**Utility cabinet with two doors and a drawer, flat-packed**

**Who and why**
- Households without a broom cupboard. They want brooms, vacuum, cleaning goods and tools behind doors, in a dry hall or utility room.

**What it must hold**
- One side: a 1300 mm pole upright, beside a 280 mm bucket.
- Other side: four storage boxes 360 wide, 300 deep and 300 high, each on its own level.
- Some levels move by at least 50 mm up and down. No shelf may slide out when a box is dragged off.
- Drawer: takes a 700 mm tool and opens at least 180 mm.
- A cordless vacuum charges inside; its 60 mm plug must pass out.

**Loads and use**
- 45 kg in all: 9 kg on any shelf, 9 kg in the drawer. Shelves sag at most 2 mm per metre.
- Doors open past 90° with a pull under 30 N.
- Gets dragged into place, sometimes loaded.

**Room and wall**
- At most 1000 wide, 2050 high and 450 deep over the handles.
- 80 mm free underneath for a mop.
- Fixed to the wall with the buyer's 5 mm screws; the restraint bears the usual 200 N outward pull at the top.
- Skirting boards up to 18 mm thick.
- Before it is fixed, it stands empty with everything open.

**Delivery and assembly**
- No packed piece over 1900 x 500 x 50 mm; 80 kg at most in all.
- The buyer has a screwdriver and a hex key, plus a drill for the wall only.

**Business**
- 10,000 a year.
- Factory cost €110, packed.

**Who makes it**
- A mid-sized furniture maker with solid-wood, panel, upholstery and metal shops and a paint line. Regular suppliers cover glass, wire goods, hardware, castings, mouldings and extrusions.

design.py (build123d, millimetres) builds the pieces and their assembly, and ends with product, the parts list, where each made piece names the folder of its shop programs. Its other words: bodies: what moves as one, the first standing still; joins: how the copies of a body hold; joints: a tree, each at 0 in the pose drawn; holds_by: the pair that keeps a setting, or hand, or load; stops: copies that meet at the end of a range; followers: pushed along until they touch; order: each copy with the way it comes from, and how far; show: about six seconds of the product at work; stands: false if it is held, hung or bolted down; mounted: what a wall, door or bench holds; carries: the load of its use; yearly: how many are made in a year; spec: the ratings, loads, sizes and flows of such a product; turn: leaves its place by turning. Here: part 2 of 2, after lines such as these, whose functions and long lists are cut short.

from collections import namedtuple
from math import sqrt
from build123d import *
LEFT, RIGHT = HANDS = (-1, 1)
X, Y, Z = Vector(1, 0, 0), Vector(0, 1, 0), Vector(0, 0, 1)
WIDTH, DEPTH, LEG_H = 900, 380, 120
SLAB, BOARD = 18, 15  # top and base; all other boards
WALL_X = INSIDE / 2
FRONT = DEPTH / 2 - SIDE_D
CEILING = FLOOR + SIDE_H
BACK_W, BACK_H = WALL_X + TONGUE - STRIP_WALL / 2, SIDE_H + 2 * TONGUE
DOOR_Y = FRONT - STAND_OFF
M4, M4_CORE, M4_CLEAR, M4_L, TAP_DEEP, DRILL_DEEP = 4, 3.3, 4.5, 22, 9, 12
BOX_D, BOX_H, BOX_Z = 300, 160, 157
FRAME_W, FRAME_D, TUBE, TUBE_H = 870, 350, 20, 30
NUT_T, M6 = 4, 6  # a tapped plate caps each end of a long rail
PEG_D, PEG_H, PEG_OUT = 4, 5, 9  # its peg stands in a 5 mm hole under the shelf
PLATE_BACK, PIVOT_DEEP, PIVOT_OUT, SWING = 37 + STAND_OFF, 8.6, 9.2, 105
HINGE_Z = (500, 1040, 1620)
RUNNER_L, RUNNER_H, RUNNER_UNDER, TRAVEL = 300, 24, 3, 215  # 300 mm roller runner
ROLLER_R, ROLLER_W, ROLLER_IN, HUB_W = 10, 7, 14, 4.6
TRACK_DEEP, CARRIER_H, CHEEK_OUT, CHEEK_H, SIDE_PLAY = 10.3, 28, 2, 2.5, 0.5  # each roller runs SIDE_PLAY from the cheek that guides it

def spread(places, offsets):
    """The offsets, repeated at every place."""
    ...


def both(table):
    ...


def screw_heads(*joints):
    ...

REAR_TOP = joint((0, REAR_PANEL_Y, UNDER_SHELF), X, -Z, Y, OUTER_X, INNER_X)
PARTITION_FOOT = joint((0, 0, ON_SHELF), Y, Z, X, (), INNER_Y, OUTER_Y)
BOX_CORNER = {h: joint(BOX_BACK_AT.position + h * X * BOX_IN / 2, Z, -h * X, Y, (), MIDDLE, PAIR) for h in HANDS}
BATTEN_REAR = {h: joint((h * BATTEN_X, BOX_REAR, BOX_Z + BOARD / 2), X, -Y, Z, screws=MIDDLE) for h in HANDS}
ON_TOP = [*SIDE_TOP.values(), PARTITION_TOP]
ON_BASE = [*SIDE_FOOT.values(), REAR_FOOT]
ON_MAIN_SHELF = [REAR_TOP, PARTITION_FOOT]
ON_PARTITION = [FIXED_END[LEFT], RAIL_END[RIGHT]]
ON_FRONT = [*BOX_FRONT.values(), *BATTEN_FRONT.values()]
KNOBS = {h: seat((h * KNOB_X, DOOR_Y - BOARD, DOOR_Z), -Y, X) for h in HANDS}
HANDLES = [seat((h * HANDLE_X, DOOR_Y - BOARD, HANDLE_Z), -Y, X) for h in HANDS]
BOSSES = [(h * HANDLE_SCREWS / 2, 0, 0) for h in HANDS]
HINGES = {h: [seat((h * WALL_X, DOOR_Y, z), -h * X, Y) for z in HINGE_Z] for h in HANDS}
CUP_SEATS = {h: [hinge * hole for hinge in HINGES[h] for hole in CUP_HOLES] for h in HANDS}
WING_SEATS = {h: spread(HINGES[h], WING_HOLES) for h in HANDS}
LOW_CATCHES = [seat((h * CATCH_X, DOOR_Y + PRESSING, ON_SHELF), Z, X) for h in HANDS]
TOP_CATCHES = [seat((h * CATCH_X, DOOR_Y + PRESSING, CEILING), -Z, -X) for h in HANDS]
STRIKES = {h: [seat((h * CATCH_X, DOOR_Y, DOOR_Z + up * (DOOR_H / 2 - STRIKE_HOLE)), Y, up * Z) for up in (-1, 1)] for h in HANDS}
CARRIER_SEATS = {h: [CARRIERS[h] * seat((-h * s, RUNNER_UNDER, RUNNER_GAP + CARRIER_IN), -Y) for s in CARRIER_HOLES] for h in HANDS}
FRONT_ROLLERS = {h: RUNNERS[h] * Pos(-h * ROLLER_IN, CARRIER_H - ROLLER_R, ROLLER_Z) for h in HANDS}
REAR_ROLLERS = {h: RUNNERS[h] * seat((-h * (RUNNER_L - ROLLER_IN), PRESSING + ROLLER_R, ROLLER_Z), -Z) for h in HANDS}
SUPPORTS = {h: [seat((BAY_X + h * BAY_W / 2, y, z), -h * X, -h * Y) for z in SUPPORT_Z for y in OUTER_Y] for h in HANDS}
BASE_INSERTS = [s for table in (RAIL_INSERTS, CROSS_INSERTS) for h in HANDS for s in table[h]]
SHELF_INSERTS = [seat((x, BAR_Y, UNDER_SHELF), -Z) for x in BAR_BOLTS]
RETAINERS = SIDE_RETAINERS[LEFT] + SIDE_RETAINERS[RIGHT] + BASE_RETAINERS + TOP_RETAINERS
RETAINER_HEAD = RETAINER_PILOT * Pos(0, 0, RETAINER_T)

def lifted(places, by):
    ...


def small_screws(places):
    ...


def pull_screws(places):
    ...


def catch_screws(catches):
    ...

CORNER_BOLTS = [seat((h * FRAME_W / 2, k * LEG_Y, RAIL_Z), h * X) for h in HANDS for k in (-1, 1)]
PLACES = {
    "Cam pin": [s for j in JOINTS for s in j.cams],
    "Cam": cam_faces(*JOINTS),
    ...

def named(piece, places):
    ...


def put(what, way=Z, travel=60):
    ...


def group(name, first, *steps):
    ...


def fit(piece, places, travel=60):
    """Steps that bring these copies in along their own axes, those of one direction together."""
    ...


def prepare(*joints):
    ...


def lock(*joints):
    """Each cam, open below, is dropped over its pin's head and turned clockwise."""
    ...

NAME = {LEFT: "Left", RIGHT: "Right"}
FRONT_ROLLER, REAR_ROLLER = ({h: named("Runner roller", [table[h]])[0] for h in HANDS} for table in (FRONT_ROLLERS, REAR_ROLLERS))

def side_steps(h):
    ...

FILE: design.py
def door_steps(h):
    return [group(f"{NAME[h]} door", f"{NAME[h]} door-1", put(named("Hinge cup", HINGES[h]) + named("Hinge arm", HINGES[h]), Y),
                  *fit("Strike plate", STRIKES[h]), *fit("Fitting screw", small_screws(CUP_SEATS[h] + STRIKES[h])),
                  *fit("Knob", [KNOBS[h]]), *fit("Handle screw", pull_screws([KNOBS[h]]))),
            *fit("Hinge plate", HINGES[h]), *fit("Fitting screw", small_screws(WING_SEATS[h])), put(f"@{NAME[h]} door", -Y, 100)]


def door_body(h):
    return [f"{NAME[h]} door-1", *named("Hinge cup", HINGES[h]), *named("Strike plate", STRIKES[h]), *named("Knob", [KNOBS[h]]),
            *named("Fitting screw", small_screws(CUP_SEATS[h] + STRIKES[h])), *named("Handle screw", pull_screws([KNOBS[h]]))]

DRAWER_STEPS = [
    *[step for h in HANDS for step in (
        group(f"{NAME[h]} drawer side", f"{NAME[h]} drawer side-1", put([f"{NAME[h]} drawer runner-1", REAR_ROLLER[h]], -Z),
              *fit("Fitting screw", small_screws(CARRIER_SEATS[h])), *prepare(BOX_CORNER[h])),
        put(f"@{NAME[h]} drawer side", h * X))],
    *fit("Panel screw", screw_heads(*BOX_CORNER.values())),
    put("Drawer bottom-1", -Y, BOX_D + 20), put(["Batten-1", "Batten-2"], -Z), *fit("Panel screw", screw_heads(*BATTEN_REAR.values())),
    group("drawer front", "Drawer front-1", *prepare(*ON_FRONT)), put("@drawer front", -Y), *lock(*ON_FRONT),
    *fit("Cup handle", HANDLES), *fit("Handle screw", pull_screws(spread(HANDLES, BOSSES)), 30),
]


def members(steps):
    return [c for s in steps for c in (members(s["steps"]) if "group" in s else s["put"]) if c[0] != "@"]


def made(names, material, finish, *threads):
    return {name: {"folder": name.lower().replace(" ", "_"), "material": material, "finish": finish, "threads": list(threads)} for name in names}


def bought(name, material, finish, grams, *threads):
    return {"bought": name, "material": material, "finish": finish, "grams": grams, "threads": list(threads)}


def thread(male, d, pitch, z0, z1, x=0):
    return {"male": male, "d": d, "pitch": pitch, "from": [x, 0, z0], "to": [x, 0, z1]}


PANELS = ["Top", "Base", "Left side", "Right side", "Main shelf", "Rear panel", "Partition", "Fixed shelf", "Rear rail", "Loose shelf", "Left back",
          "Right back", "Left door", "Right door", "Drawer front", "Left drawer side", "Right drawer side", "Drawer back", "Drawer bottom", "Batten"]
STEEL, POWDER = "mild steel S235", "#d9d9d6 paint"
HINGE = "clip-on concealed cup hinge 35 mm, full overlay, self-closing, 105 deg, for doors from 15 mm"
RUNNER = "self-closing bottom-fix roller drawer runners 300 with end stops, left and right, opens 215, 25 kg a pair"
ROLLERS = [(f"{NAME[h].lower()} {end} roller", on, copy[h], place[h].position) for h in HANDS
           for end, on, copy, place in (("front", "carcass", FRONT_ROLLER, FRONT_ROLLERS), ("rear", "drawer", REAR_ROLLER, REAR_ROLLERS))]
ROLLER_IN_TRACK = [REAR_ROLLER[LEFT], "Left cabinet runner-1"]
STRIKE_ON_CATCH = {h: named("Strike plate", STRIKES[h][:1]) + named("Catch", [catch]) for h, catch in zip(HANDS, LOW_CATCHES)}

product = {
    "name": "Two-door utility cabinet with drawer",
    "yearly": 10000,
    "pieces": {
        **made(PANELS, "MDF", "white plastic"),
        **made(["Leg", "Cross tube", "Long rail", "Support bar", "End plate"], STEEL, POWDER),
        **made(["Nut plate"], STEEL, POWDER, thread(False, M6, 1, 0, NUT_T)),
        **made(["Wall bracket"], STEEL, "zinc steel"),
        **made(["Joining strip"], "PVC", "white plastic"),
        **made(["Knob"], "zinc", "nickel", thread(False, M4, 0.7, 0, TAP_DEEP)),
        **made(["Cup handle"], "zinc", "nickel", *[thread(False, M4, 0.7, 0, TAP_DEEP, x) for x, _, _ in BOSSES]),
        **{f"{NAME[h]} {rail} runner": bought(RUNNER, STEEL, "white paint", 135) for h in HANDS for rail in ("cabinet", "drawer")},
        "Runner roller": bought(RUNNER, "PA6", "white plastic", 2),
        "Hinge plate": bought(HINGE, "mild steel", "nickel", 14),
        "Hinge arm": bought(HINGE, "mild steel", "nickel", 34),
        "Hinge cup": bought(HINGE, "mild steel", "nickel", 19),
        "Catch": bought("magnetic catch 46 x 16, slotted ears, 1 kg", "ABS", "white plastic", 14),
        "Strike plate": bought("strike plate 24 x 12 for a magnetic catch", "mild steel", "zinc steel", 2.4),
        "Shelf support": bought("shelf support with plate and locating peg, 5 mm pin, 10 x 12, 15 kg", "zamak", "nickel", 5),
        "Back retainer": bought("back panel retainer wedge 12 x 12, for a 3 mm screw", "PP", "white plastic", 1),
        "Foot plug": bought("tube end plug or cap, plug for tube 20 x 20 x 1-2", "polyethylene", "light grey plastic", 1.8),
        "Cam pin": bought("cam connector bolt 30, wood thread, 5 mm hole, for 15 mm cam", "zinc steel", "zinc steel", 7.9, thread(True, 6.2, -2.2, -11, 0)),
        "Cam": bought("cabinet cam fitting 15 x 12, board 15, zinc", "zinc", "zinc", 7.4),
        "Dowel": bought("beech furniture dowel 8 x 30", "beech", "beech", 1),
        "Insert": bought("screw-in insert nut M6 x 10 for board, hex drive", "zinc alloy", "zinc", 1.4, thread(False, M6, 1, -10, -4), thread(True, 12, -3.5, -10, 0)),
        "Long bolt": bought("furniture connector bolt M6 x 40, 4 mm hex socket, zinc steel", "zinc steel", "zinc steel", 8.9, thread(True, M6, 1, -40, -10)),
        "Short bolt": bought("furniture connector bolt M6 x 12, 4 mm hex socket, zinc steel", "zinc steel", "zinc steel", 4.2, thread(True, M6, 1, -12, -1)),
        "Base screw": {"bought": "WOOD 5x50"},
        "Panel screw": {"bought": "WOOD 5x40"},
        "Fitting screw": {"bought": "WOOD 3.5x14"},
        "Pan screw": {"bought": "TAPPING 2.9x16"},
        "Back screw": {"bought": "TAPPING 2.9x13"},
        "Bracket screw": {"bought": "TAPPING 3.9x16"},
        "Handle screw": {"bought": "ISO7045 M4x22"},
    },
    "bodies": {"carcass": ["Base-1"], "left door": door_body(LEFT), "right door": door_body(RIGHT),
               "drawer": ["Drawer back-1", *[c for c in members(DRAWER_STEPS) if c not in REAR_ROLLER.values()]], **{name: [copy] for name, _, copy, _ in ROLLERS}},
    "joins": [
        # MIG welds, made before the coat; those on outer and bolted faces are dressed flush
        *[[f"Leg-{n}", f"Cross tube-{(n + 1) // 2}", "weld"] for n in range(1, 5)],
        *[[f"Nut plate-{n}", f"Long rail-{(n + 1) // 2}", "weld"] for n in range(1, 5)],
        *[[f"End plate-{n}", "Support bar-1", "weld"] for n in (1, 2)],
        *[[f"Foot plug-{n}", f"Leg-{n}", "press"] for n in range(1, 5)],  # the ribs are over 18 across when free, and are drawn pressed back
        *[[f"Hinge arm-{n}", f"Hinge plate-{n}", "snap"] for n in range(1, 7)],  # the bought hinge's adjusting screws are drawn as heads only
        ["Joining strip-1", "Base-1", "rests"],
        *[["Drawer bottom-1", f"Batten-{n}", "rests"] for n in (1, 2)],
        *[[f"Loose shelf-{n + 1}", support, "rests"] for h in HANDS for n in (0, 1) for support in named("Shelf support", SUPPORTS[h][2 * n:2 * n + 2])],
    ],
    "joints": [
        # The bought hinge's links, spring and stop are drawn as one pin; a door's upper catch holds as the lower one does
        *[{"name": f"{NAME[h].lower()} door", "type": "hinge", "on": "carcass", "moves": f"{NAME[h].lower()} door", "axis": [0, 0, h], "range": [0, SWING],
           "at": [h * (WALL_X + PIVOT_OUT), DOOR_Y - PIVOT_DEEP, HINGE_Z[1]],
           "holds_by": STRIKE_ON_CATCH[h]} for h in HANDS],
        # The drawer tilts on its front rollers as the rear ones cross their humps; lifted at its stop it comes right out
        {"name": "drawer", "type": "turn-slide", "on": "carcass", "moves": "drawer", "at": [0, FRONT + ROLLER_IN, BOX_Z - RUNNER_UNDER + CARRIER_H],
         "axis": [0, -1, 0], "about": [1, 0, 0], "range": {"slide": [0, TRAVEL], "turn": [0, 0.3]}, "holds_by": ROLLER_IN_TRACK},
        *[{"name": name, "type": "hinge", "on": on, "moves": name, "at": list(at), "axis": [1, 0, 0]} for name, on, _, at in ROLLERS],
    ],
    "followers": [{"joint": "drawer.turn", "between": ROLLER_IN_TRACK, "toward": -1}],
    "stops": [{"joint": "drawer.slide", "at": 0, "between": ROLLER_IN_TRACK},
              {"joint": "drawer.slide", "at": TRAVEL, "between": ["Left drawer runner-1", FRONT_ROLLER[LEFT]]},
              *[{"joint": f"{NAME[h].lower()} door", "at": 0, "between": STRIKE_ON_CATCH[h]} for h in HANDS]],
    "order": [
        # The factory welds and plugs the steelwork and fits inserts and runners; each such step stands with the piece that it prepares
        {"put": ["Main shelf-1"]}, *fit("Insert", SHELF_INSERTS), *prepare(*ON_MAIN_SHELF),
        put("Rear panel-1", -Z), *lock(REAR_TOP),
        group("bar", "Support bar-1", put("End plate-1", -X), put("End plate-2", X)), put("@bar", -Z), *fit("Long bolt", lifted(SHELF_INSERTS, TUBE_H)),
        put("Partition-1"), *fit("Panel screw", screw_heads(PARTITION_FOOT)), *prepare(*ON_PARTITION),
        put("Fixed shelf-1", X), put("Rear rail-1", -X), *lock(*ON_PARTITION),
        *side_steps(LEFT), *side_steps(RIGHT),
        group("base", "Base-1", *fit("Insert", BASE_INSERTS), *prepare(*ON_BASE)), put("@base", -Z), *fit("Base screw", screw_heads(*ON_BASE)),
        *[group(f"rail {n}", f"Long rail-{n}", put(f"Nut plate-{2 * n - 1}", -X), put(f"Nut plate-{2 * n}", X)) for n in (1, 2)],
        *[group(f"end frame {n}", f"Cross tube-{n}", put(f"Leg-{2 * n - 1}", -Y), put(f"Leg-{2 * n}", Y),
                put([f"Foot plug-{2 * n - 1}", f"Foot plug-{2 * n}"], -Z)) for n in (1, 2)],
        group("leg frame", "@end frame 1", put("@rail 1", X), put("@rail 2", X), put("@end frame 2", X), *fit("Long bolt", CORNER_BOLTS)),
        put("@leg frame", -Z), *fit("Long bolt", lifted(BASE_INSERTS, TUBE_H)),
        put(["Left back-1", "Right back-1"], Z, BACK_H + 20), put("Joining strip-1", Z, BACK_H + 20),
        group("top", "Top-1", *prepare(*ON_TOP), put(["Wall bracket-1", "Wall bracket-2"], -Z), *fit("Bracket screw", PLACES["Bracket screw"]),
              *fit("Catch", TOP_CATCHES), *fit("Pan screw", catch_screws(TOP_CATCHES))),
        put("@top"), *lock(*ON_TOP), *fit("Catch", LOW_CATCHES), *fit("Pan screw", catch_screws(LOW_CATCHES)),
        *fit("Back screw", PLACES["Back screw"]), put(named("Back retainer", RETAINERS), Y), *fit("Pan screw", [r * RETAINER_HEAD for r in RETAINERS]),
        *fit("Shelf support", both(SUPPORTS), 20), {"put": ["Loose shelf-1", "Loose shelf-2"], "path": [[0, 0, PEG_H + 1], [0, -DEPTH, 0]]},
        *door_steps(LEFT), *door_steps(RIGHT),
        group("drawer", "Drawer back-1", *DRAWER_STEPS),
        # Its rear rollers pass over the front ones and are lowered into the tracks; it is pushed home lifted clear of stops and humps
        {"put": ["@drawer"], "path": [[0, 0, 1.4], [0, -251, 0], [0, 0, 26], [0, -100, 0]]},
    ],
    "show": [{"move": {"left door": 100, "right door": 100}, "seconds": 1.5}, {"move": {"drawer.slide": TRAVEL}, "seconds": 1.5},
             {"move": {"drawer.slide": 0}, "seconds": 1.5}, {"move": {"left door": 0, "right door": 0}, "seconds": 1.5}],
    "carries": [{"on": ["Main shelf-1", "Fixed shelf-1", "Loose shelf-1", "Loose shelf-2"], "newtons": 400}, {"on": ["Drawer bottom-1"], "newtons": 100}],  # 50 kg in all
    # It stands on its legs, and must be anchored against tipping: the buyer supplies two 5 mm wall screws, and plugs to suit the wall
    "stands": False,
    "mounted": ["Wall bracket-1", "Wall bracket-2"],
    "spec": {"size": [WIDTH, None, CEILING + SLAB], "grams": 69000,
             "loads": [{"on": "Top-1", "newtons": 200, "way": [0, -1, 0]}]},  # the pull that a wall restraint must bear
}
